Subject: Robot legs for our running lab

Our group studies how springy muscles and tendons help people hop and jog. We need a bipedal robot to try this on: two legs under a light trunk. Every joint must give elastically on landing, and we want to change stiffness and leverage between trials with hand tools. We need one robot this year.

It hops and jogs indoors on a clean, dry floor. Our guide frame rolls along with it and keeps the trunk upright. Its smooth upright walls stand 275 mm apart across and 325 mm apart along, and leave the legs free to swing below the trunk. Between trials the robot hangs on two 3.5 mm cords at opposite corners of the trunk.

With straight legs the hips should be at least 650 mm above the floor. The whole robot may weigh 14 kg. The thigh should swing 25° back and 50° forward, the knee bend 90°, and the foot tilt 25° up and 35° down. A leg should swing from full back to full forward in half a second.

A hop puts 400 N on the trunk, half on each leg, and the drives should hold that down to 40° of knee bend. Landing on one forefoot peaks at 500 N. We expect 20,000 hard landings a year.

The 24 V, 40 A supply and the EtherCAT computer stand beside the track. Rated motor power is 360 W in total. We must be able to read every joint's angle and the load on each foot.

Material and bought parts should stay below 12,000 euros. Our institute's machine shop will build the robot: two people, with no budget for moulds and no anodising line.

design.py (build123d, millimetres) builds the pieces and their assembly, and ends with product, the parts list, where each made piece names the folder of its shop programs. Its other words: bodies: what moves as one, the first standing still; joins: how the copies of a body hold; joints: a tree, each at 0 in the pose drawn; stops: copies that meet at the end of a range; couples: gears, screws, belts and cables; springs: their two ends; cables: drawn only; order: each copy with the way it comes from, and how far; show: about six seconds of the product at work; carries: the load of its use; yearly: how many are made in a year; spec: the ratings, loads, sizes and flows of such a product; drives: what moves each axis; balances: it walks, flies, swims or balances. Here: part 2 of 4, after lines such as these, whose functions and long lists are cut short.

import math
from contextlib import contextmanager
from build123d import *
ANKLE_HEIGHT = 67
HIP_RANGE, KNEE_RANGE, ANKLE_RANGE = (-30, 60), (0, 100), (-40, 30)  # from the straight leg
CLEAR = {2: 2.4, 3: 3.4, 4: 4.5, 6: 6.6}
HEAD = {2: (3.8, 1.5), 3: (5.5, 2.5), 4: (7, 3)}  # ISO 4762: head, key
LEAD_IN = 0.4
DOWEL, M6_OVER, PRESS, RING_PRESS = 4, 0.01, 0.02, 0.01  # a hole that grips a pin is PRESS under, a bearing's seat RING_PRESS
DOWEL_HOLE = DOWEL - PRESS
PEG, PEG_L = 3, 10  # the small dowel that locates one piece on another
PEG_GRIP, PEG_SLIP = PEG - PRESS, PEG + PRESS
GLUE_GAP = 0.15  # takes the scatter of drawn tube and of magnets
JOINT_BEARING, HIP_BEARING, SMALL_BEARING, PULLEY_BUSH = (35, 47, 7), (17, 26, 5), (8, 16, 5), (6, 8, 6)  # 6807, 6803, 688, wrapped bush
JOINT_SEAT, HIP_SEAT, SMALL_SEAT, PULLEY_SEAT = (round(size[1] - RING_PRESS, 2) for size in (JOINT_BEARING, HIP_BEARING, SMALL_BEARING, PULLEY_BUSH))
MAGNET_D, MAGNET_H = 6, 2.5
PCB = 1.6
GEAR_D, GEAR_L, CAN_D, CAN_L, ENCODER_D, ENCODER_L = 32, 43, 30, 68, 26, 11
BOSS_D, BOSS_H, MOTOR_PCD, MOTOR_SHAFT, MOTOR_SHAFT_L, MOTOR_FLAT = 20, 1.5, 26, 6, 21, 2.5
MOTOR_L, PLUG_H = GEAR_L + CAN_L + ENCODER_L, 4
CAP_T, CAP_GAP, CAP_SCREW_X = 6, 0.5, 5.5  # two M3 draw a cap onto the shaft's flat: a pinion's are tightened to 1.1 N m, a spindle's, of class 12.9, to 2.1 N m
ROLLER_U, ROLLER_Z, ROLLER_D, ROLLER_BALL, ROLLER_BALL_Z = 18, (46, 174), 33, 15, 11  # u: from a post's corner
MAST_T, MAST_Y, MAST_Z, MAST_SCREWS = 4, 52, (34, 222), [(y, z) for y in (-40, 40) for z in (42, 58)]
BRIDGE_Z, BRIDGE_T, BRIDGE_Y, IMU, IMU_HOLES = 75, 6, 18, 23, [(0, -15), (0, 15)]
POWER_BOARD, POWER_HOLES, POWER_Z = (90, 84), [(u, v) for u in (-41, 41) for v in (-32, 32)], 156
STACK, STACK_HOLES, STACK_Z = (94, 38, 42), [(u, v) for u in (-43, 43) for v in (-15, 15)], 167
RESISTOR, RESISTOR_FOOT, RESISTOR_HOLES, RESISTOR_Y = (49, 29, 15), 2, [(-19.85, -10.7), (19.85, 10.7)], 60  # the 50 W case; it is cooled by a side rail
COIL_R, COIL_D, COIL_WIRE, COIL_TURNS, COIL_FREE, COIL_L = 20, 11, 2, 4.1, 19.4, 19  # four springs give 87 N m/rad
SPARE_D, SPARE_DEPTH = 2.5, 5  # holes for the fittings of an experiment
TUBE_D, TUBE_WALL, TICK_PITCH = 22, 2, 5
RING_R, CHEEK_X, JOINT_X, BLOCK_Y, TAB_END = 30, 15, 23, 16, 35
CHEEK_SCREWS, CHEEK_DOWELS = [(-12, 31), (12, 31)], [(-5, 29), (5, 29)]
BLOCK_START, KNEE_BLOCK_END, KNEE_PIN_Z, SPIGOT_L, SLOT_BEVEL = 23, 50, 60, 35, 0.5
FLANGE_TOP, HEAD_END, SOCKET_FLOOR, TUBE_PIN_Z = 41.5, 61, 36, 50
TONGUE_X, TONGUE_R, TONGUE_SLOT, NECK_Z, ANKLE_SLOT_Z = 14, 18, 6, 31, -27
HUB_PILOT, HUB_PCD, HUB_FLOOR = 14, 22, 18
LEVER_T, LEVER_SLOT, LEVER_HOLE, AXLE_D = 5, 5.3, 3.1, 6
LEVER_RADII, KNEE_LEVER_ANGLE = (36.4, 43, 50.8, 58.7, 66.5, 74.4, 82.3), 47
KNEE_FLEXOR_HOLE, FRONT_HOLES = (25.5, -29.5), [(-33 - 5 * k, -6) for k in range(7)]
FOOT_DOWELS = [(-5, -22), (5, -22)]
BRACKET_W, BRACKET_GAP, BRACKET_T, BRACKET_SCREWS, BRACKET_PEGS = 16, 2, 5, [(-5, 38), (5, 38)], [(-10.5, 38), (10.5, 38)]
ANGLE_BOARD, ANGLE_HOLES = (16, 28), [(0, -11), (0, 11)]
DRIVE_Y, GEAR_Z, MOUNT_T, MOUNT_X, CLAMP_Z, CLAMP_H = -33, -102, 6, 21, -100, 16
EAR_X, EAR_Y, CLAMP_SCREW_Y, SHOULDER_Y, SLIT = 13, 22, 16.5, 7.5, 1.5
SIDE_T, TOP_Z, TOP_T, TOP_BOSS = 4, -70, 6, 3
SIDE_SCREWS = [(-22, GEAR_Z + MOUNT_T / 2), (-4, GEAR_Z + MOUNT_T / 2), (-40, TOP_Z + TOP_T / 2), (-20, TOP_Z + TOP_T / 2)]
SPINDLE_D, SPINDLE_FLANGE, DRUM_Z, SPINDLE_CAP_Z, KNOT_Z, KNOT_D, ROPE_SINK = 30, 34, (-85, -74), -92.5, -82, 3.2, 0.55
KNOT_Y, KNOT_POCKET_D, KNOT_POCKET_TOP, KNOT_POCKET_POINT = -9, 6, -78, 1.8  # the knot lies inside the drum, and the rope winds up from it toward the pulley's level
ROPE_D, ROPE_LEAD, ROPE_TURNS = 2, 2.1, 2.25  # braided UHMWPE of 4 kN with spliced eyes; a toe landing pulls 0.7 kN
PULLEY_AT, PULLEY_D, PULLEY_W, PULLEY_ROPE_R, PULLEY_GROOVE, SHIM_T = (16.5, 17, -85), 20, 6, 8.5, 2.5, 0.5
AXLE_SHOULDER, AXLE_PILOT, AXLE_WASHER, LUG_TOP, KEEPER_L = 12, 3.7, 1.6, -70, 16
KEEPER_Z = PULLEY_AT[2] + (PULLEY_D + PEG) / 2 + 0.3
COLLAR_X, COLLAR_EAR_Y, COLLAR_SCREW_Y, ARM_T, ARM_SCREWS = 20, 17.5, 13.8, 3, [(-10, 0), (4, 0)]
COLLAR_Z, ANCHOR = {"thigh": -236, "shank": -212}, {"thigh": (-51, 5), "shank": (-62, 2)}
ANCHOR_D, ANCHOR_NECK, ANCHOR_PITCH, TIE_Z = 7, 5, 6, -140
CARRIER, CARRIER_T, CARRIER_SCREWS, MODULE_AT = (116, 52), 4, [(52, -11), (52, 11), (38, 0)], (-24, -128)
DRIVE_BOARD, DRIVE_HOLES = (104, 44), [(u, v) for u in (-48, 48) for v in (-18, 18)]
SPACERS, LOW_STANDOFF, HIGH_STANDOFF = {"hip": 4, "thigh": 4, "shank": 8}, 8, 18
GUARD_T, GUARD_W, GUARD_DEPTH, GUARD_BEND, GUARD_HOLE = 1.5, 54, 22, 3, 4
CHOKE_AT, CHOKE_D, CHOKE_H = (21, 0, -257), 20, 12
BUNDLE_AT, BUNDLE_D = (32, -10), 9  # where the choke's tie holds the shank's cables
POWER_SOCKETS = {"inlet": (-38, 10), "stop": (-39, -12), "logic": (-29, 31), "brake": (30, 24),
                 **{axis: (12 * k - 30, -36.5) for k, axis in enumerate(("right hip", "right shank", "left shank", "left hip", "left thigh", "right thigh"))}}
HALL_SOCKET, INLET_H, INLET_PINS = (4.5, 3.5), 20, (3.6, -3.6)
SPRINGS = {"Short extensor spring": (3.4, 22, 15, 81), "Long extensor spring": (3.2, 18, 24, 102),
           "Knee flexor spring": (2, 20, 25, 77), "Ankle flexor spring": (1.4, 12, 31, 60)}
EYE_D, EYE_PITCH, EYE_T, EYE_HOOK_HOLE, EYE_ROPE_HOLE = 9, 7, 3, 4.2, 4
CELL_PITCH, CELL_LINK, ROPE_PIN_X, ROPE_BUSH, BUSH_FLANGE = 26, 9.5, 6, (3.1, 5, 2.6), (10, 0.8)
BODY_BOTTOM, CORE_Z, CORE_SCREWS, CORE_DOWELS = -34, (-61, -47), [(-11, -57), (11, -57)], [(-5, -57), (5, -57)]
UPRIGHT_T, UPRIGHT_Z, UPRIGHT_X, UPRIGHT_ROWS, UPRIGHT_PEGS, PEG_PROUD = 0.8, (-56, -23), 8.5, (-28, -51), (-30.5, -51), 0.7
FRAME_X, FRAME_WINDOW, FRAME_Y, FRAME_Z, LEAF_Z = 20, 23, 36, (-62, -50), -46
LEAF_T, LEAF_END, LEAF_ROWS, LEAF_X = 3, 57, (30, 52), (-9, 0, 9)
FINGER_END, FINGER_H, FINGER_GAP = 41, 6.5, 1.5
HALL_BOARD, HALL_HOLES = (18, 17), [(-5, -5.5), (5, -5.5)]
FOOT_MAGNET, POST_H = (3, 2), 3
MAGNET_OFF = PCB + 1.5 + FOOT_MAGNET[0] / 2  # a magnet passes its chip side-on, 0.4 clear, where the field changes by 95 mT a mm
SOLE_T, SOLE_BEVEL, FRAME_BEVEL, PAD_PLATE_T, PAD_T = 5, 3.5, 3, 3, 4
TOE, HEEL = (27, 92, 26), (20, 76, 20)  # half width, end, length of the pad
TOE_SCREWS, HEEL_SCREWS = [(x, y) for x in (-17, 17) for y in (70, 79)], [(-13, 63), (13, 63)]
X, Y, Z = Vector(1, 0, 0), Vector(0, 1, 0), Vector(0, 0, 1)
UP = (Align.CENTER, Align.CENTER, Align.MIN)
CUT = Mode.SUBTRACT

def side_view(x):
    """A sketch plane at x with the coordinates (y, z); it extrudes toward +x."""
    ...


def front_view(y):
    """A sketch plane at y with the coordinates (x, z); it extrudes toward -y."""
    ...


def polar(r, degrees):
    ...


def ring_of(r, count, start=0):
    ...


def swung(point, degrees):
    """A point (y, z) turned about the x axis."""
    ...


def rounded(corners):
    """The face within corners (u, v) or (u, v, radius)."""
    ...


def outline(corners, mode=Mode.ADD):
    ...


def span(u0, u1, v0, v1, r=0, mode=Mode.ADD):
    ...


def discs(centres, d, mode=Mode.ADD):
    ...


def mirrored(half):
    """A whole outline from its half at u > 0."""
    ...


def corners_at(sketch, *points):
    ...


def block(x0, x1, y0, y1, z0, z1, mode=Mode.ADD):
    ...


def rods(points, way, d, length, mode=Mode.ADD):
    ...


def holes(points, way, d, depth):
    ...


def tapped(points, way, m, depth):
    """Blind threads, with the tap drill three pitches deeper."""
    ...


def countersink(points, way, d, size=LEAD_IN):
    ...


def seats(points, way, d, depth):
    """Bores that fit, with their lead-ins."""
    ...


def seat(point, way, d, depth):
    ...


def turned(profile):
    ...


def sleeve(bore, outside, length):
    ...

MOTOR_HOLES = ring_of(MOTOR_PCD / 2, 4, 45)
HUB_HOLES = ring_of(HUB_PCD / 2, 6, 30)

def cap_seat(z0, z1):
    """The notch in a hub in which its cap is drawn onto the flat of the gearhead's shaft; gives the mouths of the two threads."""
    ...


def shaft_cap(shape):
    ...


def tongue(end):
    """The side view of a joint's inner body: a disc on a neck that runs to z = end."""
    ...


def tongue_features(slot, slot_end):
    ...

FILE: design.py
HUB_PROFILE = [(10, TONGUE_X - 2.5), (HUB_PILOT - 0.02, TONGUE_X - 2.5, LEAD_IN), (HUB_PILOT - 0.02, TONGUE_X), (JOINT_BEARING[0], TONGUE_X, LEAD_IN), (JOINT_BEARING[0], JOINT_X),
               (38, JOINT_X), (38, JOINT_X + 1), (31, JOINT_X + 1, LEAD_IN), (31, HUB_FLOOR), (10, HUB_FLOOR)]


def make_joint_hub():
    """A hollow cup in the inner ring of a 6807 bearing."""
    with BuildPart() as hub:
        turned(HUB_PROFILE)
        holes([(*p, HUB_FLOOR) for p in HUB_HOLES], -Z, CLEAR[3], HUB_FLOOR - TONGUE_X)
    return hub.part


KNEE_HOLES, HEEL_HOLES = [polar(r, 180 - KNEE_LEVER_ANGLE) for r in LEVER_RADII], [(r, 0) for r in LEVER_RADII[:5]]


def make_knee_lever():
    """The curved extensor lever. Its heel meets the knee head just past the straight leg, and its tail at the end of flexion
    The inner holes are for trials with little flexion."""
    tail = [swung((BLOCK_Y, z), -KNEE_RANGE[1]) for z in (36, 14)]
    with BuildPart() as lever:
        with BuildSketch(side_view(0)):
            outline([(-12, 1 - TAB_END), (tail[0][0], 1 - TAB_END, 3), tail[0], (*tail[1], 3), (10, 4, 8), (-9, 30.7, 2), (-22.4, 30.7, 2),
                     (-64.5, 76, 1), (-53, 27, 110), (-12, -12, 4)])
            outline([(-47, 39, 1.5), (-14, 6, 2), (-22, 6, 4), (-39, 22, 20)], CUT)
            discs(KNEE_HOLES + [KNEE_FLEXOR_HOLE], LEVER_HOLE, CUT)
            discs([(y, -z) for y, z in CHEEK_DOWELS], DOWEL, CUT)
            Circle(AXLE_D / 2, mode=CUT)
        extrude(amount=LEVER_T / 2, both=True)
    return lever.part


def make_ankle_lever():
    """The heel lever for the extensor and the straight front lever for the flexor; a hump meets the ankle block when the toe is fully up."""
    hump = [swung((y, BLOCK_START), ANKLE_RANGE[1]) for y in (-8, -17)]
    with BuildPart() as lever:
        with BuildSketch(side_view(0)):
            outline([(-11, -26.5, 1), (11, -26.5, 1), (11, -18, 2), (48, -18, 60), (78, 4.5, 1), (12, 4.5, 5), (0, 12, 7), (*hump[0], 2), (*hump[1], 1), (-28, -1.5, 2),
                     (-67, -2, 3), (-67, -10, 3), (-11, -19, 2)])
            outline([(20, -2, 2), (20, -12, 2), (44, -10, 1.5)], CUT)
            discs(HEEL_HOLES + FRONT_HOLES, LEVER_HOLE, CUT)
            discs(FOOT_DOWELS, DOWEL, CUT)
            Circle(AXLE_D / 2, mode=CUT)
        extrude(amount=LEVER_T / 2, both=True)
    return lever.part


AXLE_END = JOINT_X + BRACKET_GAP
AXLE_PROFILE = [(0, -LEVER_T / 2), (AXLE_D + 0.04, -LEVER_T / 2, LEAD_IN), (AXLE_D + 0.04, LEVER_T / 2), (8.5, LEVER_T / 2), (8.5, AXLE_END), (MAGNET_D + GLUE_GAP, AXLE_END),
                (MAGNET_D + GLUE_GAP, AXLE_END - MAGNET_H), (0, AXLE_END - MAGNET_H)]


def make_magnet_axle():
    """Brings the lever's angle out through the hub to the sensor"""
    with BuildPart() as axle:
        turned(AXLE_PROFILE)
    return axle.part


def make_sensor_bracket():
    """Holds an angle board over a joint's axis, on which two dowels centre it; its foot lies on z = 0."""
    half, head, end = BRACKET_W / 2, BRACKET_PEGS[1][0] + 3.5, FLANGE_TOP + 1
    with BuildPart() as bracket:
        with BuildSketch():
            outline(mirrored([(half, -15, 3), (half, 33, 2.5), (head, 33, 2), (head, end, 2)]))
            span(-6, 6, -7.5, 7.5, 2.5, CUT)
            discs(BRACKET_SCREWS, CLEAR[3], CUT)
            discs(ANGLE_HOLES, 2, CUT)
        extrude(amount=BRACKET_T)
        block(-head, head, -20, TAB_END, 0, BRACKET_GAP, CUT)
        seats([(*p, 0) for p in BRACKET_PEGS], Z, PEG_SLIP, BRACKET_T)
    return bracket.part


# ---------------------------------------------------------------- rope drive

CLAMP_BORE = TUBE_D + 0.05


def clamp_screw(m, y, z):
    holes([(-EAR_X, y, z)], X, CLEAR[m], EAR_X)
    holes([(0, y, z)], X, m, EAR_X)


def make_motor_mount():
    """Clamps on the tube; carries the gearmotor, the cage and the rope pulley with its keeper, for which each leg takes one of two lugs."""
    top, (_, y, z) = CLAMP_Z + CLAMP_H / 2, PULLEY_AT
    with BuildPart() as mount:
        with BuildSketch(Plane.XY.offset(top)):
            outline(mirrored([(MOUNT_X, -14), (MOUNT_X, SHOULDER_Y, 1), (EAR_X, SHOULDER_Y, 3.5), (EAR_X, EAR_Y)]))
        extrude(amount=-CLAMP_H)
        with BuildSketch(Plane.XY.offset(GEAR_Z)):
            outline(mirrored([(MOUNT_X, -14), (MOUNT_X, -51, 14)]))
            discs([(u, DRIVE_Y + v) for u, v in MOTOR_HOLES], CLEAR[3], CUT)
        extrude(amount=MOUNT_T)
        block(-EAR_X, EAR_X, 2 * y - EAR_Y, EAR_Y, top, LUG_TOP)
        block(-SLIT / 2, SLIT / 2, 0, EAR_Y, top - CLAMP_H, LUG_TOP, CUT)
        seat((0, 0, top - CLAMP_H), Z, CLAMP_BORE, CLAMP_H)
        seat((0, DRIVE_Y, GEAR_Z), Z, BOSS_D, MOUNT_T)  # the gearhead's centring boss
        clamp_screw(4, CLAMP_SCREW_Y, CLAMP_Z)
        for s in (-1, 1):
            holes([(s * EAR_X, y, z)], X * -s, 5, EAR_X)
            holes([(s * EAR_X, y, z)], X * -s, PULLEY_BUSH[0], AXLE_PILOT)  # the axle's shoulder stands in the lug
            seat((s * EAR_X, y, KEEPER_Z), X * -s, PEG_GRIP, KEEPER_L - PULLEY_W - 2 * SHIM_T)
            tapped([(s * MOUNT_X, y, z) for y, z in SIDE_SCREWS[:2]], X * -s, 3, 7)
    return mount.part


def cage_side(top, window=None, spare=()):
    with BuildPart() as side:
        with BuildSketch(side_view(0)):
            outline([(-49, top, 1.5), (-38, -104, 1.5), (9, -104, 1.5), (-15, top, 1.5)])
            discs(SIDE_SCREWS, CLEAR[3], CUT)
            discs([(MODULE_AT[0] + v, MODULE_AT[1] + u) for u, v in CARRIER_SCREWS], 3, CUT)
            if window:
                span(*window, 2, CUT)
            if spare:
                discs(spare, SPARE_D, CUT)
        extrude(amount=SIDE_T / 2, both=True)
    return side.part


def make_cage_side():
    """The shank's, with two rows of spare holes."""
    return cage_side(-54, spare=[(-44 + 6 * k, -59) for k in range(5)] + [(y, -67) for y in (-33, -27)])


def make_thigh_cage_side():
    """Lower than the shank's, to pass under the hip plate, and with a window on the spindle."""
    return cage_side(-60, window=(-30, -18, -85, -72))


def make_cage_top():
    """Steadies the spindle in a 688 bearing, and carries its angle board on a round boss."""
    with BuildPart() as top:
        with BuildSketch(Plane.XY.offset(TOP_Z)):
            outline(mirrored([(MOUNT_X, -15), (MOUNT_X, -51, 7)]))
        extrude(amount=TOP_T)
        rods([(0, DRIVE_Y, TOP_Z)], Z, 30, TOP_T + TOP_BOSS)
        holes([(0, DRIVE_Y, TOP_Z)], Z, SMALL_BEARING[1] - 1.5, TOP_T + TOP_BOSS)
        seat((0, DRIVE_Y, TOP_Z), Z, SMALL_SEAT, SMALL_BEARING[2])  # bearing 688
        tapped([(u, DRIVE_Y + v, TOP_Z + TOP_T + TOP_BOSS) for u, v in ANGLE_HOLES], -Z, 2, 4)
        for s in (-1, 1):
            tapped([(s * MOUNT_X, y, z) for y, z in SIDE_SCREWS[2:]], X * -s, 3, 7)
    return top.part


SPINDLE_END = TOP_Z + TOP_T
SPINDLE_PROFILE = [(MOTOR_SHAFT, -95, LEAD_IN), (16, -95, LEAD_IN), (16, -92.5), (SPINDLE_FLANGE, -92.5, LEAD_IN), (SPINDLE_FLANGE, DRUM_Z[0]), (SPINDLE_D, DRUM_Z[0]), (SPINDLE_D, DRUM_Z[1]),
                   (SPINDLE_FLANGE, DRUM_Z[1]), (SPINDLE_FLANGE, DRUM_Z[1] + 2, LEAD_IN), (10, DRUM_Z[1] + 2), (10, TOP_Z - 0.5), (SMALL_BEARING[0], TOP_Z - 0.5), (SMALL_BEARING[0], SPINDLE_END, 0.3), (MAGNET_D + GLUE_GAP, SPINDLE_END),
                   (MAGNET_D + GLUE_GAP, SPINDLE_END - MAGNET_H), (0, SPINDLE_END - MAGNET_H), (0, GEAR_Z + MOTOR_SHAFT_L), (MOTOR_SHAFT, GEAR_Z + MOTOR_SHAFT_L)]


def make_rope_spindle():
    """The floor of its bore stops on the end of the gearhead's shaft."""
    with BuildPart() as spindle:
        turned(SPINDLE_PROFILE)
        tapped(cap_seat(GEAR_Z, SPINDLE_CAP_Z), Y, 3, 8.5)
        holes([(0, KNOT_Y, SPINDLE_CAP_Z)], Z, KNOT_POCKET_D, KNOT_POCKET_TOP - SPINDLE_CAP_Z)  # the knot's pocket, which the cap closes
        with Locations((0, KNOT_Y, KNOT_POCKET_TOP)):
            Cone(KNOT_POCKET_D / 2, 0, KNOT_POCKET_POINT, align=UP, mode=CUT)
        holes([(0, -SPINDLE_FLANGE / 2, KNOT_Z)], Y, KNOT_D, SPINDLE_FLANGE / 2 + KNOT_Y)  # the rope's dead end, behind one and a half turns at least
        countersink([(0, -SPINDLE_D / 2, KNOT_Z)], Y, KNOT_D, ROPE_SINK)
    return spindle.part


def make_spindle_cap():
    """Fills the notch in the spindle's lower flange; the screws' heads lie in its rim."""
    with BuildSketch() as shape:
        Circle(SPINDLE_FLANGE / 2)
        span(-SPINDLE_FLANGE, SPINDLE_FLANGE, -MOTOR_FLAT, SPINDLE_FLANGE, mode=CUT)
        for s in (-1, 1):
            span(s * (CAP_SCREW_X - 3), s * SPINDLE_FLANGE, -SPINDLE_FLANGE, -MOTOR_FLAT - CAP_T, mode=CUT)
    return shaft_cap(shape.sketch)


PULLEY_ROOT = 2 * PULLEY_ROPE_R - ROPE_D
PULLEY_PROFILE = [(PULLEY_SEAT, -PULLEY_W / 2, LEAD_IN), (PULLEY_D, -PULLEY_W / 2), (PULLEY_D, -PULLEY_GROOVE / 2, LEAD_IN), (PULLEY_ROOT, -PULLEY_GROOVE / 2), (PULLEY_ROOT, PULLEY_GROOVE / 2),
                  (PULLEY_D, PULLEY_GROOVE / 2, LEAD_IN), (PULLEY_D, PULLEY_W / 2), (PULLEY_SEAT, PULLEY_W / 2)]


def make_rope_pulley():
    """Runs on a wrapped bush that bears 5 kN; a landing puts 1 kN on it."""
    with BuildPart() as pulley:
        turned(PULLEY_PROFILE)
    return pulley.part


def make_lower_collar():
    """A slit collar for the leg tube; its ears are short, since the extensor spring passes them."""
    with BuildPart() as collar:
        with BuildSketch():
            outline(mirrored([(COLLAR_X, -15, 1), (COLLAR_X, SHOULDER_Y, 1), (EAR_X, SHOULDER_Y, 3.5), (EAR_X, COLLAR_EAR_Y, 1)]))
            span(-SLIT / 2, SLIT / 2, 0, COLLAR_EAR_Y, mode=CUT)
        extrude(amount=CLAMP_H / 2, both=True)
        seat((0, 0, CLAMP_H / 2), -Z, CLAMP_BORE, CLAMP_H)
        clamp_screw(3, COLLAR_SCREW_Y, 0)
        for s in (-1, 1):
            tapped([(s * COLLAR_X, y, z) for y, z in ARM_SCREWS], X * -s, 3, 6)
    return collar.part


def spring_arm(corners, spare):
    with BuildPart() as arm:
        with BuildSketch(side_view(0)):
            outline(corners)
            discs(ARM_SCREWS + spare, CLEAR[3], CUT)
        extrude(amount=ARM_T / 2, both=True)
    return arm.part


THIGH_ARM_HEEL = [(-57, 10, 2), (-57, 1, 2), (-12, -8, 8)]
THIGH_ARM_HOLES = [(ANCHOR["thigh"][0] + 8 * k, ANCHOR["thigh"][1] - k) for k in range(4)]


def make_thigh_arm():
    """A vee: the rear leg anchors the knee flexor; the front one has a spare hole for the two-joint springs of other trials, of which none is fitted."""
    return spring_arm(THIGH_ARM_HEEL + [(14, -8, 8), (63, 19, 2), (60, 26, 2), (8, 8, 10)], THIGH_ARM_HOLES + [(56, 20)])


def make_inner_thigh_arm():
    """Inside the left thigh there is no front leg, since the stout knee spring runs there."""
    return spring_arm(THIGH_ARM_HEEL + [(SHOULDER_Y + 1, -8, 2), (SHOULDER_Y + 1, 8, 2)], THIGH_ARM_HOLES)


def make_shank_arm():
    y, z = ANCHOR["shank"]
    return spring_arm([(-81, 7, 2), (-81, -2.5, 2), (-15, -8, 8), (SHOULDER_Y + 1, -8, 2), (SHOULDER_Y + 1, 8, 2)], [(y + 7 * k, z) for k in range(-2, 3)])


ANCHOR_GROOVE = [(ANCHOR_D, -1.5), (ANCHOR_NECK, -1.5), (ANCHOR_NECK, 1.5), (ANCHOR_D, 1.5)]
ANCHOR_PROFILE = [(0, -COLLAR_X), (ANCHOR_D, -COLLAR_X), *[(d, k * ANCHOR_PITCH + z) for k in (-1, 0, 1) for d, z in ANCHOR_GROOVE], (ANCHOR_D, COLLAR_X), (0, COLLAR_X)]


def make_anchor_bar():
    """A rod between two arms; a flexor spring is hooked in one of its grooves"""
    with BuildPart() as bar:
        turned(ANCHOR_PROFILE)
        for s in (-1, 1):
            tapped([(0, 0, s * COLLAR_X)], Z * -s, 3, 6)
    return bar.part


def make_rope_eye():
    """A link between a spring's hook, at the origin, and the rope, toward -z, whose hole has no sharp edge."""
    with BuildPart() as eye:
        with BuildSketch(side_view(0)):
            with Locations((0, -EYE_PITCH / 2)):
                SlotCenterToCenter(EYE_PITCH, EYE_D, rotation=90)
            Circle(EYE_HOOK_HOLE / 2, mode=CUT)
            discs([(0, -EYE_PITCH)], EYE_ROPE_HOLE, CUT)
        extrude(amount=EYE_T / 2, both=True)
        for s in (-1, 1):
            countersink([(s * EYE_T / 2, 0, -EYE_PITCH)], X * -s, EYE_ROPE_HOLE, ROPE_SINK)
    return eye.part


BUSH_PROFILE = [(ROPE_BUSH[0], 0), (ROPE_BUSH[1], 0), (ROPE_BUSH[1], ROPE_BUSH[2]), (BUSH_FLANGE[0], ROPE_BUSH[2], 0.3), (BUSH_FLANGE[0], ROPE_BUSH[2] + BUSH_FLANGE[1]), (ROPE_BUSH[0], ROPE_BUSH[2] + BUSH_FLANGE[1])]


def make_rope_bush():
    """A rope's loop lies on it between the lever, at z = 0, and a flange that keeps it there when it is slack."""
    with BuildPart() as bush:
        turned(BUSH_PROFILE)
    return bush.part


def extension_spring(name):
    wire, outside, _, _, fitted = fitted_springs[name]
    loop = (outside - wire) / 2
    with BuildPart() as spring:
        turned([(outside - 2 * wire, 1.8 * loop), (outside, 1.8 * loop), (outside, fitted - 1.8 * loop), (outside - 2 * wire, fitted - 1.8 * loop)])
        for end, way in ((0, 1), (fitted, -1)):
            with BuildSketch(Plane.XY.offset(end + way * loop)):
                discs([(-loop, 0), (loop, 0)], 0.98 * wire)
            extrude(amount=way * loop)
            with BuildSketch(Plane.XY.offset(end + way * loop)):
                discs([(loop, 0)], 0.98 * wire)
            revolve(axis=Axis((0, 0, end + way * loop), Y * way), revolution_arc=180)
        Cylinder(outside, fitted, align=UP, mode=Mode.INTERSECT)
    return spring.part


def make_short_extensor_spring():
    return extension_spring("Short extensor spring")


def make_long_extensor_spring():
    return extension_spring("Long extensor spring")


def make_knee_flexor_spring():
    return extension_spring("Knee flexor spring")


def make_right_knee_flexor_spring():
    return extension_spring("Right knee flexor spring")


def make_ankle_flexor_spring():
    return extension_spring("Ankle flexor spring")


def make_right_ankle_flexor_spring():
    return extension_spring("Right ankle flexor spring")


def make_coupling_spring():
    return sleeve(COIL_D - 2 * COIL_WIRE, COIL_D, COIL_L)


# ---------------------------------------------------------------- foot; toe and heel are drawn toward +y

def upright_holes(row):
    """Two screws clamp each end of an upright leaf, and a dowel takes the 1.5 kN that a toe landing puts along it."""
    for s in (-1, 1):
        tapped([(x, s * BLOCK_Y, UPRIGHT_ROWS[row]) for x in (-UPRIGHT_X, UPRIGHT_X)], Y * -s, 4, 8.5)
        seat((0, s * BLOCK_Y, UPRIGHT_PEGS[row]), Y * -s, PEG_GRIP, PEG_L - UPRIGHT_T - PEG_PROUD)


SHEAR_MAGNET_Z, FINGER_Y, FINGER_Z = CORE_Z[1] + MAGNET_OFF, (-4, -FOOT_MAGNET[1] / 2), -43


def make_ankle_body():
    """The foot's tongue; a finger under it holds a magnet over the sole's Hall chip"""
    with BuildPart() as body:
        with BuildSketch(side_view(0)) as shape:
            add(tongue(BODY_BOTTOM))
            span(*FINGER_Y, FINGER_Z, BODY_BOTTOM)
            fillet(corners_at(shape, *[(y, BODY_BOTTOM) for y in FINGER_Y]), 6.5)
        extrude(amount=TONGUE_X, both=True)
        tongue_features(LEVER_SLOT, ANKLE_SLOT_Z)
        seats([(TONGUE_X, y, z) for y, z in FOOT_DOWELS], -X, DOWEL_HOLE, 2 * TONGUE_X)
        upright_holes(0)
    return body.part


def make_upright_leaf():
    """Two of these let the sole shift along its length, which a Hall sensor reads."""
    with BuildPart() as leaf:
        with BuildSketch(front_view(0)):
            span(-TONGUE_X + 0.5, TONGUE_X - 0.5, *UPRIGHT_Z, 1)
            discs([(x, z) for x in (-UPRIGHT_X, UPRIGHT_X) for z in UPRIGHT_ROWS], CLEAR[4], CUT)
            discs([(0, z) for z in UPRIGHT_PEGS], PEG_SLIP, CUT)
        extrude(amount=UPRIGHT_T)
    return leaf.part


def make_foot_core():
    with BuildPart() as core:
        block(-TONGUE_X, TONGUE_X, -BLOCK_Y, BLOCK_Y, *CORE_Z)
        upright_holes(1)
        for s in (-1, 1):
            tapped([(s * TONGUE_X, y, z) for y, z in CORE_SCREWS], X * -s, 3, 7)
        seats([(TONGUE_X, y, z) for y, z in CORE_DOWELS], -X, DOWEL_HOLE, 2 * TONGUE_X)
        tapped([(u, v - HALL_HOLES[0][1], CORE_Z[1]) for u, v in HALL_HOLES], -Z, 2, 4)  # Hall board
    return core.part


def make_foot_frame():
    with BuildPart() as frame:
        with BuildSketch(side_view(0)):
            outline(mirrored([(FRAME_Y - FRAME_BEVEL, FRAME_Z[0]), (FRAME_Y, FRAME_Z[0] + FRAME_BEVEL), (FRAME_Y, LEAF_Z), (FRAME_WINDOW, LEAF_Z), (FRAME_WINDOW, FRAME_Z[1])]))
        extrude(amount=FRAME_X, both=True)
        with BuildSketch(Plane.XY.offset(FRAME_Z[0])):
            RectangleRounded(2 * TONGUE_X + 0.14, 2 * FRAME_WINDOW, 3.5)
        extrude(amount=LEAF_Z - FRAME_Z[0], mode=CUT)
        holes([(-FRAME_X, y, z) for y, z in CORE_SCREWS], X, CLEAR[3], 2 * FRAME_X)
        seats([(FRAME_X, y, z) for y, z in CORE_DOWELS], -X, DOWEL, 2 * FRAME_X)  # the dowels carry the toe's and the heel's moment
        tapped([(x, s * LEAF_ROWS[0], LEAF_Z) for x in LEAF_X for s in (-1, 1)], -Z, 3, 8)
    return frame.part


def make_flat_leaf():
    """Bends under the load on toe or heel; 500 N on the toe stress it to 510 MPa."""
    with BuildPart() as leaf:
        with BuildSketch(Plane.XY.offset(LEAF_Z)):
            span(-TONGUE_X, TONGUE_X, FRAME_WINDOW, LEAF_END, 1)
            discs([(x, y) for x in LEAF_X for y in LEAF_ROWS], CLEAR[3], CUT)
        extrude(amount=LEAF_T)
    return leaf.part


HALL_Z = LEAF_Z + LEAF_T + POST_H + FOOT_MAGNET[1] / 2


def make_magnet_post():
    """Stands on a flat leaf, and lifts its magnet to the level of the Hall chip"""
    with BuildPart() as post:
        Cylinder(FOOT_MAGNET[0] / 2, POST_H, align=UP)
    return post.part


def make_leaf_clamp():
    """Clamps a flat leaf's root, and holds the Hall board clear of its free part."""
    z = LEAF_Z + LEAF_T
    with BuildPart() as clamp:
        block(-TONGUE_X, TONGUE_X, FRAME_WINDOW + 1, FINGER_END, z, z + FINGER_H)
        block(-TONGUE_X, TONGUE_X, FRAME_Y, FINGER_END, z, z + FINGER_GAP, CUT)
        holes([(x, LEAF_ROWS[0], z) for x in LEAF_X], Z, CLEAR[3], FINGER_H)
        tapped([(u, FINGER_END, HALL_Z) for u, _ in HALL_HOLES], -Y, 2, 4)
    return clamp.part


SOLE_Z = PAD_T + PAD_PLATE_T - ANKLE_HEIGHT


def sole_bracket(size, screws):
    half, end, _ = size
    top = SOLE_Z + SOLE_T
    with BuildPart() as bracket:
        with BuildSketch(Plane.XY.offset(SOLE_Z)):
            outline(mirrored([(TONGUE_X, LEAF_END - 10), (TONGUE_X, LEAF_END, 3.5), (half, LEAF_END), (half, end)]))
        extrude(amount=SOLE_T)
        chamfer(bracket.edges().filter_by(Axis.X).group_by(Axis.Y)[-1].sort_by(Axis.Z)[-1], SOLE_BEVEL)
        block(-TONGUE_X, TONGUE_X, LEAF_END - 10, LEAF_END, SOLE_Z, LEAF_Z)
        tapped([(x, LEAF_ROWS[1], LEAF_Z) for x in LEAF_X], -Z, 3, 9)
        holes([(x, y, top) for x, y in screws], -Z, CLEAR[3], SOLE_T)
    return bracket.part


def make_toe_bracket():
    return sole_bracket(TOE, TOE_SCREWS)


def make_heel_bracket():
    return sole_bracket(HEEL, HEEL_SCREWS)


def sole_layer(size, z, thickness, threads=()):
    half, end, length = size
    with BuildPart() as layer:
        with BuildSketch(Plane.XY.offset(z)):
            span(-half, half, end - length, end, 2)
            if threads:
                discs(threads, 3, CUT)
        extrude(amount=thickness)
    return layer.part


def make_toe_plate():
    return sole_layer(TOE, SOLE_Z - PAD_PLATE_T, PAD_PLATE_T, TOE_SCREWS)


def make_heel_plate():
    return sole_layer(HEEL, SOLE_Z - PAD_PLATE_T, PAD_PLATE_T, HEEL_SCREWS)


def make_toe_pad():
    return sole_layer(TOE, -ANKLE_HEIGHT, PAD_T)


def make_heel_pad():
    return sole_layer(HEEL, -ANKLE_HEIGHT, PAD_T)


# ---------------------------------------------------------------- boards and their carriers

def plain_plate(size, thickness, *patterns, r=2):
    with BuildPart() as plate:
        with BuildSketch():
            RectangleRounded(*size, r)
            for centres, d in patterns:
                discs(centres, d, CUT)
        extrude(amount=thickness)
    return plate.part


def make_board_carrier():
    with BuildPart() as carrier:
        add(plain_plate(CARRIER, CARRIER_T, (CARRIER_SCREWS, CLEAR[3]), (DRIVE_HOLES, 3)))
        with BuildSketch():
            span(-42, 30, -13, 16, 5)  # a window under the board
        extrude(amount=CARRIER_T, mode=CUT)
    return carrier.part


def make_board_guard():
    """A clear channel over a drive board; its inside lies on z = 0."""
    half, t, r = GUARD_W / 2, GUARD_T, GUARD_BEND
    with BuildPart() as guard:
        with BuildSketch(side_view(0)):
            outline([(-half, -GUARD_DEPTH), (-half - t, -GUARD_DEPTH), (-half - t, t, r + t), (half + t, t, r + t), (half + t, -GUARD_DEPTH), (half, -GUARD_DEPTH), (half, 0, r), (-half, 0, r)])
        extrude(amount=CARRIER[0] / 2, both=True)
        holes([(*p, 0) for p in DRIVE_HOLES], Z, GUARD_HOLE, t)
    return guard.part


def make_drive_board():
    return plain_plate(DRIVE_BOARD, PCB, (DRIVE_HOLES, 3.2))


def make_power_board():
    x, y = POWER_SOCKETS["inlet"]
    return plain_plate(POWER_BOARD, PCB, (POWER_HOLES, 3.2), ([(x, y + v) for v in INLET_PINS], 4.5))


def make_angle_board():
    return plain_plate(ANGLE_BOARD, PCB, (ANGLE_HOLES, 2.2))


def make_hall_board():
    return plain_plate(HALL_BOARD, PCB, (HALL_HOLES, 2.2))


# ---------------------------------------------------------------- bought parts

def make_gearmotor():
    with BuildPart() as motor:
        turned([(MOTOR_SHAFT + 0.1, BOSS_H), (BOSS_D - 0.02, BOSS_H), (BOSS_D - 0.02, 0), (GEAR_D, 0, 0.4), (GEAR_D, -GEAR_L, 0.6), (CAN_D, -GEAR_L), (CAN_D, -GEAR_L - CAN_L, 0.6),
                (ENCODER_D, -GEAR_L - CAN_L), (ENCODER_D, -MOTOR_L, 1), (0, -MOTOR_L), (0, -8), (MOTOR_SHAFT + 0.1, -8)])
        block(-3, 3, -7, 7, -MOTOR_L - PLUG_H, -MOTOR_L)  # plug for motor and encoder
        holes([(*p, 0) for p in MOTOR_HOLES], -Z, 3, 5)
    return motor.part


def make_gearmotor_shaft():
    with BuildPart() as shaft:
        turned([(0, -7.9), (MOTOR_SHAFT, -7.9), (MOTOR_SHAFT, MOTOR_SHAFT_L, 0.4), (0, MOTOR_SHAFT_L)])
        block(-MOTOR_SHAFT, MOTOR_SHAFT, -MOTOR_FLAT, -MOTOR_SHAFT, 6, MOTOR_SHAFT_L, CUT)
    return shaft.part


def bearing_rings(size):
    bore, outside, width = size
    parting = bore + 0.32 * (outside - bore)
    return sleeve(bore, parting, width), sleeve(parting + 0.1, outside, width)


def joint_bearing():
    bore, outside, width = JOINT_BEARING
    with BuildPart() as seals:
        turned([(bore + 3.5, 0.3), (outside - 2.2, 0.3), (outside - 2.2, width - 0.3), (bore + 3.5, width - 0.3)])
    return sleeve(bore, bore + 3.4, width), sleeve(outside - 2.2, outside, width), seals.part


def make_roller_housing():
    with BuildPart() as housing:
        turned([(0, -12), (6, -12, 0.6), (6, 0), (27, 0), (31, 2), (31, 7), (29, 7), (29, 8.5), (ROLLER_D, 8.5), (ROLLER_D, 11), (30, 12.5), (21, 12.5), (18, 15), (0, 15)])
        with Locations((0, 0, ROLLER_BALL_Z)):
            Sphere(ROLLER_BALL / 2 + 0.1, mode=CUT)
    return housing.part


def make_roller_ball():
    with BuildPart() as ball:
        with Locations((0, 0, ROLLER_BALL_Z)):
            Sphere(ROLLER_BALL / 2)
    return ball.part


def hexagon(across, z0, z1, mode=Mode.ADD):
    extrude(Plane.XY.offset(z0) * rounded(ring_of(across / math.sqrt(3), 6)), amount=z1 - z0, mode=mode)


def cap_screw(m, length):
    head, key = HEAD[m]
    with BuildPart() as screw:
        turned([(0, -length), (m, -length, 0.12 * m), (m, 0), (head, 0), (head, m, 0.1 * m), (0, m)])
        hexagon(key, 0.45 * m, m, CUT)
    return screw.part


def make_pulley_axle():
    """Shoulder screw ISO 7379; the shoulder stands on z = 0."""
    d, top = PULLEY_BUSH[0] - 0.02, AXLE_SHOULDER + 4.5
    with BuildPart() as screw:
        turned([(0, -9.5), (5, -9.5, 0.6), (5, -2.4), (3.86, -2.4), (3.86, 0), (d, 0), (d, AXLE_SHOULDER - 2), (5.64, AXLE_SHOULDER - 2), (5.64, AXLE_SHOULDER),
                (10, AXLE_SHOULDER), (10, top, 0.4), (0, top)])
        hexagon(3, top - 2.4, top, CUT)
    return screw.part


def make_roller_nut():
    with BuildPart() as nut:
        hexagon(10, 0, 5.2)
        holes([(0, 0, 0)], Z, 6, 5.2)
    return nut.part


def standoff(length):
    with BuildPart() as post:
        hexagon(5.5, 0, length)
        rods([(0, 0, 0)], -Z, 3, 6)
        holes([(0, 0, length)], -Z, 3, 6)
    return post.part


def dowel(d, length):
    with BuildPart() as pin:
        turned([(0, -length / 2), (d + M6_OVER, -length / 2, 0.4), (d + M6_OVER, length / 2, 0.4), (0, length / 2)])
    return pin.part


def magnet(d, height):
    with BuildPart() as disc:
        Cylinder(d / 2, height, align=UP)
    return disc.part


def make_rope_pin():
    x = ROPE_PIN_X
    with BuildPart() as pin:
        turned([(0, -x - 1), (5, -x - 1), (5, -x), (3, -x), (3, x), (2.3, x), (2.3, x + 0.65), (3, x + 0.65), (3, x + 1.8, 0.3), (0, x + 1.8)])
    return pin.part


def make_rope_pin_clip():
    with BuildPart() as clip:
        add(sleeve(2.3, 6, 0.6))
        block(0, 3, -0.97, 0.97, 0, 0.6, CUT)
    return clip.part


def make_tension_sensor():
    with BuildPart() as cell:
        with BuildSketch(side_view(0)):
            SlotCenterToCenter(CELL_PITCH, 7, rotation=90)
            discs([(0, -CELL_PITCH / 2), (0, CELL_PITCH / 2)], 3, CUT)
        extrude(amount=1.5, both=True)
        with BuildSketch(Plane.XY):
            RectangleRounded(12, 14, 3)
        extrude(amount=9, both=True)
    return cell.part


def tube_tie(*held):
    """A cable tie round the leg tube and what lies beside it: circles (centre, diameter), counter-clockwise."""
    circles = [(Vector(centre), d / 2) for centre, d in (((0, 0), TUBE_D), *held)]
    with BuildPart() as tie:
        for grow, mode in ((1, Mode.ADD), (0, CUT)):
            with BuildSketch():
                corners = []
                for (a, ra), (b, rb) in zip(circles, circles[1:] + circles[:1]):
                    outward = Vector(polar(1, math.degrees(math.atan2((b - a).Y, (b - a).X) - math.acos((ra - rb) / (b - a).length))))
                    corners += [tuple(a + outward * (ra + grow))[:2], tuple(b + outward * (rb + grow))[:2]]
                    discs([a], 2 * (ra + grow))
                outline(corners)
            extrude(amount=1.8, both=True, mode=mode)
        block(-3, 3, TUBE_D / 2 + 0.5, TUBE_D / 2 + 5, -3, 3)
    return tie.part


def make_motor_tie():
    return tube_tie(((0, DRIVE_Y), GEAR_D))


def make_choke_tie():
    return tube_tie((BUNDLE_AT, BUNDLE_D), (CHOKE_AT[:2], CHOKE_D))


def make_tether_tie():
    """A cable tie through the hole in a mast's top corner; the tether passes at +x."""
    with BuildPart() as tie:
        with BuildSketch():
            span(-MAST_T / 2 - 1, 11, -14.5, 0.5, 2)
            span(-MAST_T / 2, 10, -13.5, -0.5, 1, CUT)
        extrude(amount=1.25, both=True)
        block(-MAST_T / 2 - 4.5, -MAST_T / 2 - 0.5, -12, -7.5, -2.2, 2.2)
    return tie.part


def make_supply_inlet():
    with BuildPart() as inlet:
        with BuildSketch():
            outline([(-4, -5), (-1.5, -7.8), (1.5, -7.8), (4, -5), (4, 7.8), (-4, 7.8)])
        extrude(amount=INLET_H)
        rods([(0, v, 0) for v in INLET_PINS], -Z, 4.3, PCB + 1)
    return inlet.part


def make_motor_choke():
    with BuildPart() as choke:
        turned([(7, -CHOKE_H / 2, 1.5), (CHOKE_D, -CHOKE_H / 2, 2.5), (CHOKE_D, CHOKE_H / 2, 2.5), (7, CHOKE_H / 2, 1.5)])
    return choke.part


def make_brake_resistor():
    """A ribbed body on two feet, with a tag at each end."""
    length, width, height = RESISTOR
    with BuildPart() as resistor:
        block(-length / 2, length / 2, -8, 8, 0, height)
        for s in (-1, 1):
            block(s * 14, s * length / 2, 0, s * width / 2, 0, RESISTOR_FOOT)
            rods([(0, 0, height / 2)], X * s, 2, length / 2 + 10)
            for z in (5, 9, 13):
                block(-length / 2, length / 2, s * 6.5, s * 8, z - 1, z + 1, CUT)
            block(-length / 2, length / 2, s * 7.5, s * 8, RESISTOR_FOOT, height, CUT)
        holes([(*p, 0) for p in RESISTOR_HOLES], Z, CLEAR[3], RESISTOR_FOOT)
    return resistor.part


def make_inertial_unit():
    with BuildPart() as unit:
        add(plain_plate((IMU, 38), 2, (IMU_HOLES, CLEAR[3])))
        Box(IMU, IMU, IMU, align=UP)
    return unit.part


def make_bus_stack():
    """Three boards on four posts, with their sockets and chips between them."""
    length, width, height = STACK
    with BuildPart() as stack:
        rods([(*p, 0) for p in STACK_HOLES], Z, 6, height)
        for z in (5, 22, height - PCB):
            block(-length / 2, length / 2, -width / 2, width / 2, z, z + PCB)
        for z in (5 + PCB, 22 + PCB):
            for x0, x1, y0, y1, high in ((-47, -26, -8, 8, 13.5), (26, 47, -8, 8, 13.5), (-18, 18, 12, 17, 15.4), (-18, 18, -17, -12, 15.4), (-10, 10, -7, 7, 3)):
                block(x0, x1, y0, y1, z, z + high)
        holes([(*p, 0) for p in STACK_HOLES], Z, 3, 5)
    return stack.part


# ---------------------------------------------------------------- putting it together

places, bodies, order, joins, joints, couples, stops, springs, drives, cables = {}, {"trunk": []}, [], [], [], [], [], [], [], []
open_steps, motor_plugs, guards, fitted_springs = [order], {}, [], {}
HALF_TURN = Rot(0, 0, 180)

LOCKED, PATCHED = ", thread lock", ", nylon patch"  # a patch where liquid lock would harm a guard or a board, or where a screw is set again


def aim(point, way, across=None):
    """The place at point whose z axis runs along way."""
    return Plane(origin=point, z_dir=way, x_dir=across).location


class Frame:
    """The coordinates of a body, or of a part of it, in which its pieces are put."""

    def __init__(self, body, place):
        self.body, self.place, self.plane = body, place, Plane(place)

    def sub(self, place=Location(), body=None):
        return Frame(body or self.body, self.place * place)

    def point(self, *p):
        return [round(v, 3) for v in self.plane.from_local_coords(Vector(*p))]

    def way(self, v):
        return [round(a - b, 6) for a, b in zip(self.plane.from_local_coords(Vector(v)), self.plane.origin)]

    def name(self, piece, place=Location()):
        places.setdefault(piece, []).append(self.place * place)
        bodies.setdefault(self.body, []).append(f"{piece}-{len(places[piece])}")
        return bodies[self.body][-1]

    def step(self, names, way=None, travel=60, **words):
        open_steps[-1].append({"put": names, **({"from": self.way(way), "travel": travel} if way else {}), **words})

    def put(self, piece, place=Location(), way=None, travel=60, **words):
        self.step([name := self.name(piece, place)], way, travel, **words)
        return name

    def row(self, piece, points, way, travel=30):
        self.step(names := [self.name(piece, aim(p, way)) for p in points], way, travel)
        return names

    def screws(self, size, points, way, lock=LOCKED):
        return self.row(f"Screw {size}{lock}", points, way)

    def pegs(self, holder, mouths, way, depth):
        """Small dowels, pressed so deep into holder."""
        joins.extend([pin, holder, "press"] for pin in self.row(f"Dowel {PEG}x{PEG_L}", [Vector(p) + way * (PEG_L / 2 - depth) for p in mouths], way))

    def bearing(self, number, place, way, outer_body=None, inner_body=None):
        """A ball bearing pressed into the piece that was put last; gives its inner ring, whose j5 seat is drawn at nominal size; only the wheel cover's slides, on g6"""
        housing = open_steps[-1][-1]["put"][0]
        outer, inner = self.sub(body=outer_body).name(f"Bearing {number} outer ring", place), self.sub(body=inner_body).name(f"Bearing {number} inner ring", place)
        seals = [self.name("Bearing 6807 seals", place)] if number == 6807 else []
        self.step([outer, inner] + seals, way, 30)
        joins.extend([outer, other, "press"] for other in [housing] + seals)
        return inner

    @contextmanager
    def group(self, way=None, travel=80, **words):
        """What is put inside is built aside, and comes in as one."""
        open_steps.append([])
        yield
        steps = open_steps.pop()
        title = steps[0]["put"][0].strip("@") + " group"
        order.append({"group": title, "steps": steps})
        self.step(["@" + title], way, travel, **words)


def hinge(name, on, moves, axis, at=(0, 0, 0), **words):
    joints.append({"name": name, "type": "hinge", "on": on.body, "moves": moves.body, "at": moves.point(*at), "axis": moves.way(axis), **words})


def cable(d, finish, *stations):
    """A cable through stations (frame, point) or (frame, point, way); without a way it runs on toward its neighbours."""
    points = [Vector(frame.point(*p)) for frame, p, *_ in stations]
    legs = [(b - a).normalized() for a, b in zip(points, points[1:])]
    ways = [Vector(s[0].way(s[2])) if len(s) > 2 else legs[max(k - 1, 0)] + legs[min(k, len(legs) - 1)] for k, s in enumerate(stations)]
    cables.append({"d": d, "finish": finish, "through": [[s[0].body, list(p), [round(v, 4) for v in w.normalized()]] for s, p, w in zip(stations, points, ways)]})


def glue_magnet(frame, holder, place, way):
    joins.append([frame.put("Sensor magnet", place, way, 20), holder, "glue"])


def fit_angle_board(frame, z):
    """An angle board with its chip toward -z, on a face at z; gives the board's frame."""
    board = frame.sub(Pos(0, 0, z + PCB) * Rot(0, 180, 0))
    board.put("Angle board", way=-Z, travel=20)
    frame.screws("M2x5", [(*p, z + PCB) for p in ANGLE_HOLES], Z)
    return board


def fit_joint_sensor(frame, holder):
    frame.pegs(holder, BRACKET_PEGS, Z, PEG_L - BRACKET_T)
    frame.put("Sensor bracket", way=Z, travel=30)
    frame.screws("M3x10", [(*p, BRACKET_T) for p in BRACKET_SCREWS], Z)
    return fit_angle_board(frame, BRACKET_T)


def fit_module(frame, link):
    """A drive board on its carrier, over the face z = 0 of frame; gives the board's frame."""
    spacer = SPACERS[link]
    top = spacer + CARRIER_T
    over = top + LOW_STANDOFF + PCB
    frame.row(f"Spacer M3x{spacer}", [(*p, 0) for p in CARRIER_SCREWS], Z)
    frame.put("Board carrier", Pos(0, 0, spacer), Z, 30)
    frame.screws(f"M3x{top + 4}", [(*p, top) for p in CARRIER_SCREWS], Z)
    frame.row("Standoff M3x8", [(*p, top) for p in DRIVE_HOLES], Z)
    board = frame.sub(Pos(0, 0, over - PCB))
    board.put("Drive board", way=Z, travel=30)
    if link == "hip":
        frame.screws("M3x6", [(*p, over) for p in DRIVE_HOLES], Z, PATCHED)
    else:
        frame.row("Standoff M3x18", [(*p, over) for p in DRIVE_HOLES], Z)
        guards.append(frame.sub(Pos(0, 0, over + HIGH_STANDOFF)))
    return board


def fit_guard(frame):
    """The guards go on last, when the leads are plugged in."""
    frame.put("Board guard", way=Z, travel=40)
    frame.screws("M3x6", [(*p, GUARD_T) for p in DRIVE_HOLES], Z, PATCHED)


def fit_gearmotor(frame, rotor, travel, screw, seat_z):
    """A gearmotor behind the face z = 0 of frame, its screws' heads on seat_z; gives its case and its shaft."""
    pair = [frame.name("Gearmotor"), rotor.name("Gearmotor shaft")]
    frame.step(pair, -Z, travel)
    frame.screws(screw, [(*p, seat_z) for p in MOTOR_HOLES], Z)
    motor_plugs[pair[0]] = frame.sub(aim((0, 0, 1 - PLUG_H - MOTOR_L), -Z, Y))
    return pair


def fit_cap(frame, piece, z, hub, shaft, screw):
    cap = frame.put(piece, Pos(0, 0, z), -Y, 40)
    frame.screws(screw, [(s * CAP_SCREW_X, -MOTOR_FLAT - CAP_T, z + CAP_T / 2) for s in (-1, 1)], -Y)
    joins.extend([part, shaft, "clamp"] for part in (hub, cap))


def hook_play(spring):
    """How far the hole of a rope eye lies beyond the middle of the hook that bears in it."""
    wire, outside, _, _ = SPRINGS[spring]
    return (EYE_HOOK_HOLE - wire) / 2 - (EYE_T / 2) ** 2 / (outside - 2 * wire)


def pulley_exit(hand, toward):
    """Where a rope leaves its pulley for a point of the rope drive's frame."""
    x, y, z = PULLEY_AT
    angle = math.atan2(toward.Z - z, toward.Y - y) + math.acos(PULLEY_ROPE_R / math.hypot(toward.Y - y, toward.Z - z))
    return Vector(hand * x, y, z) + Vector(0, *polar(PULLEY_ROPE_R + 0.05, math.degrees(angle)))
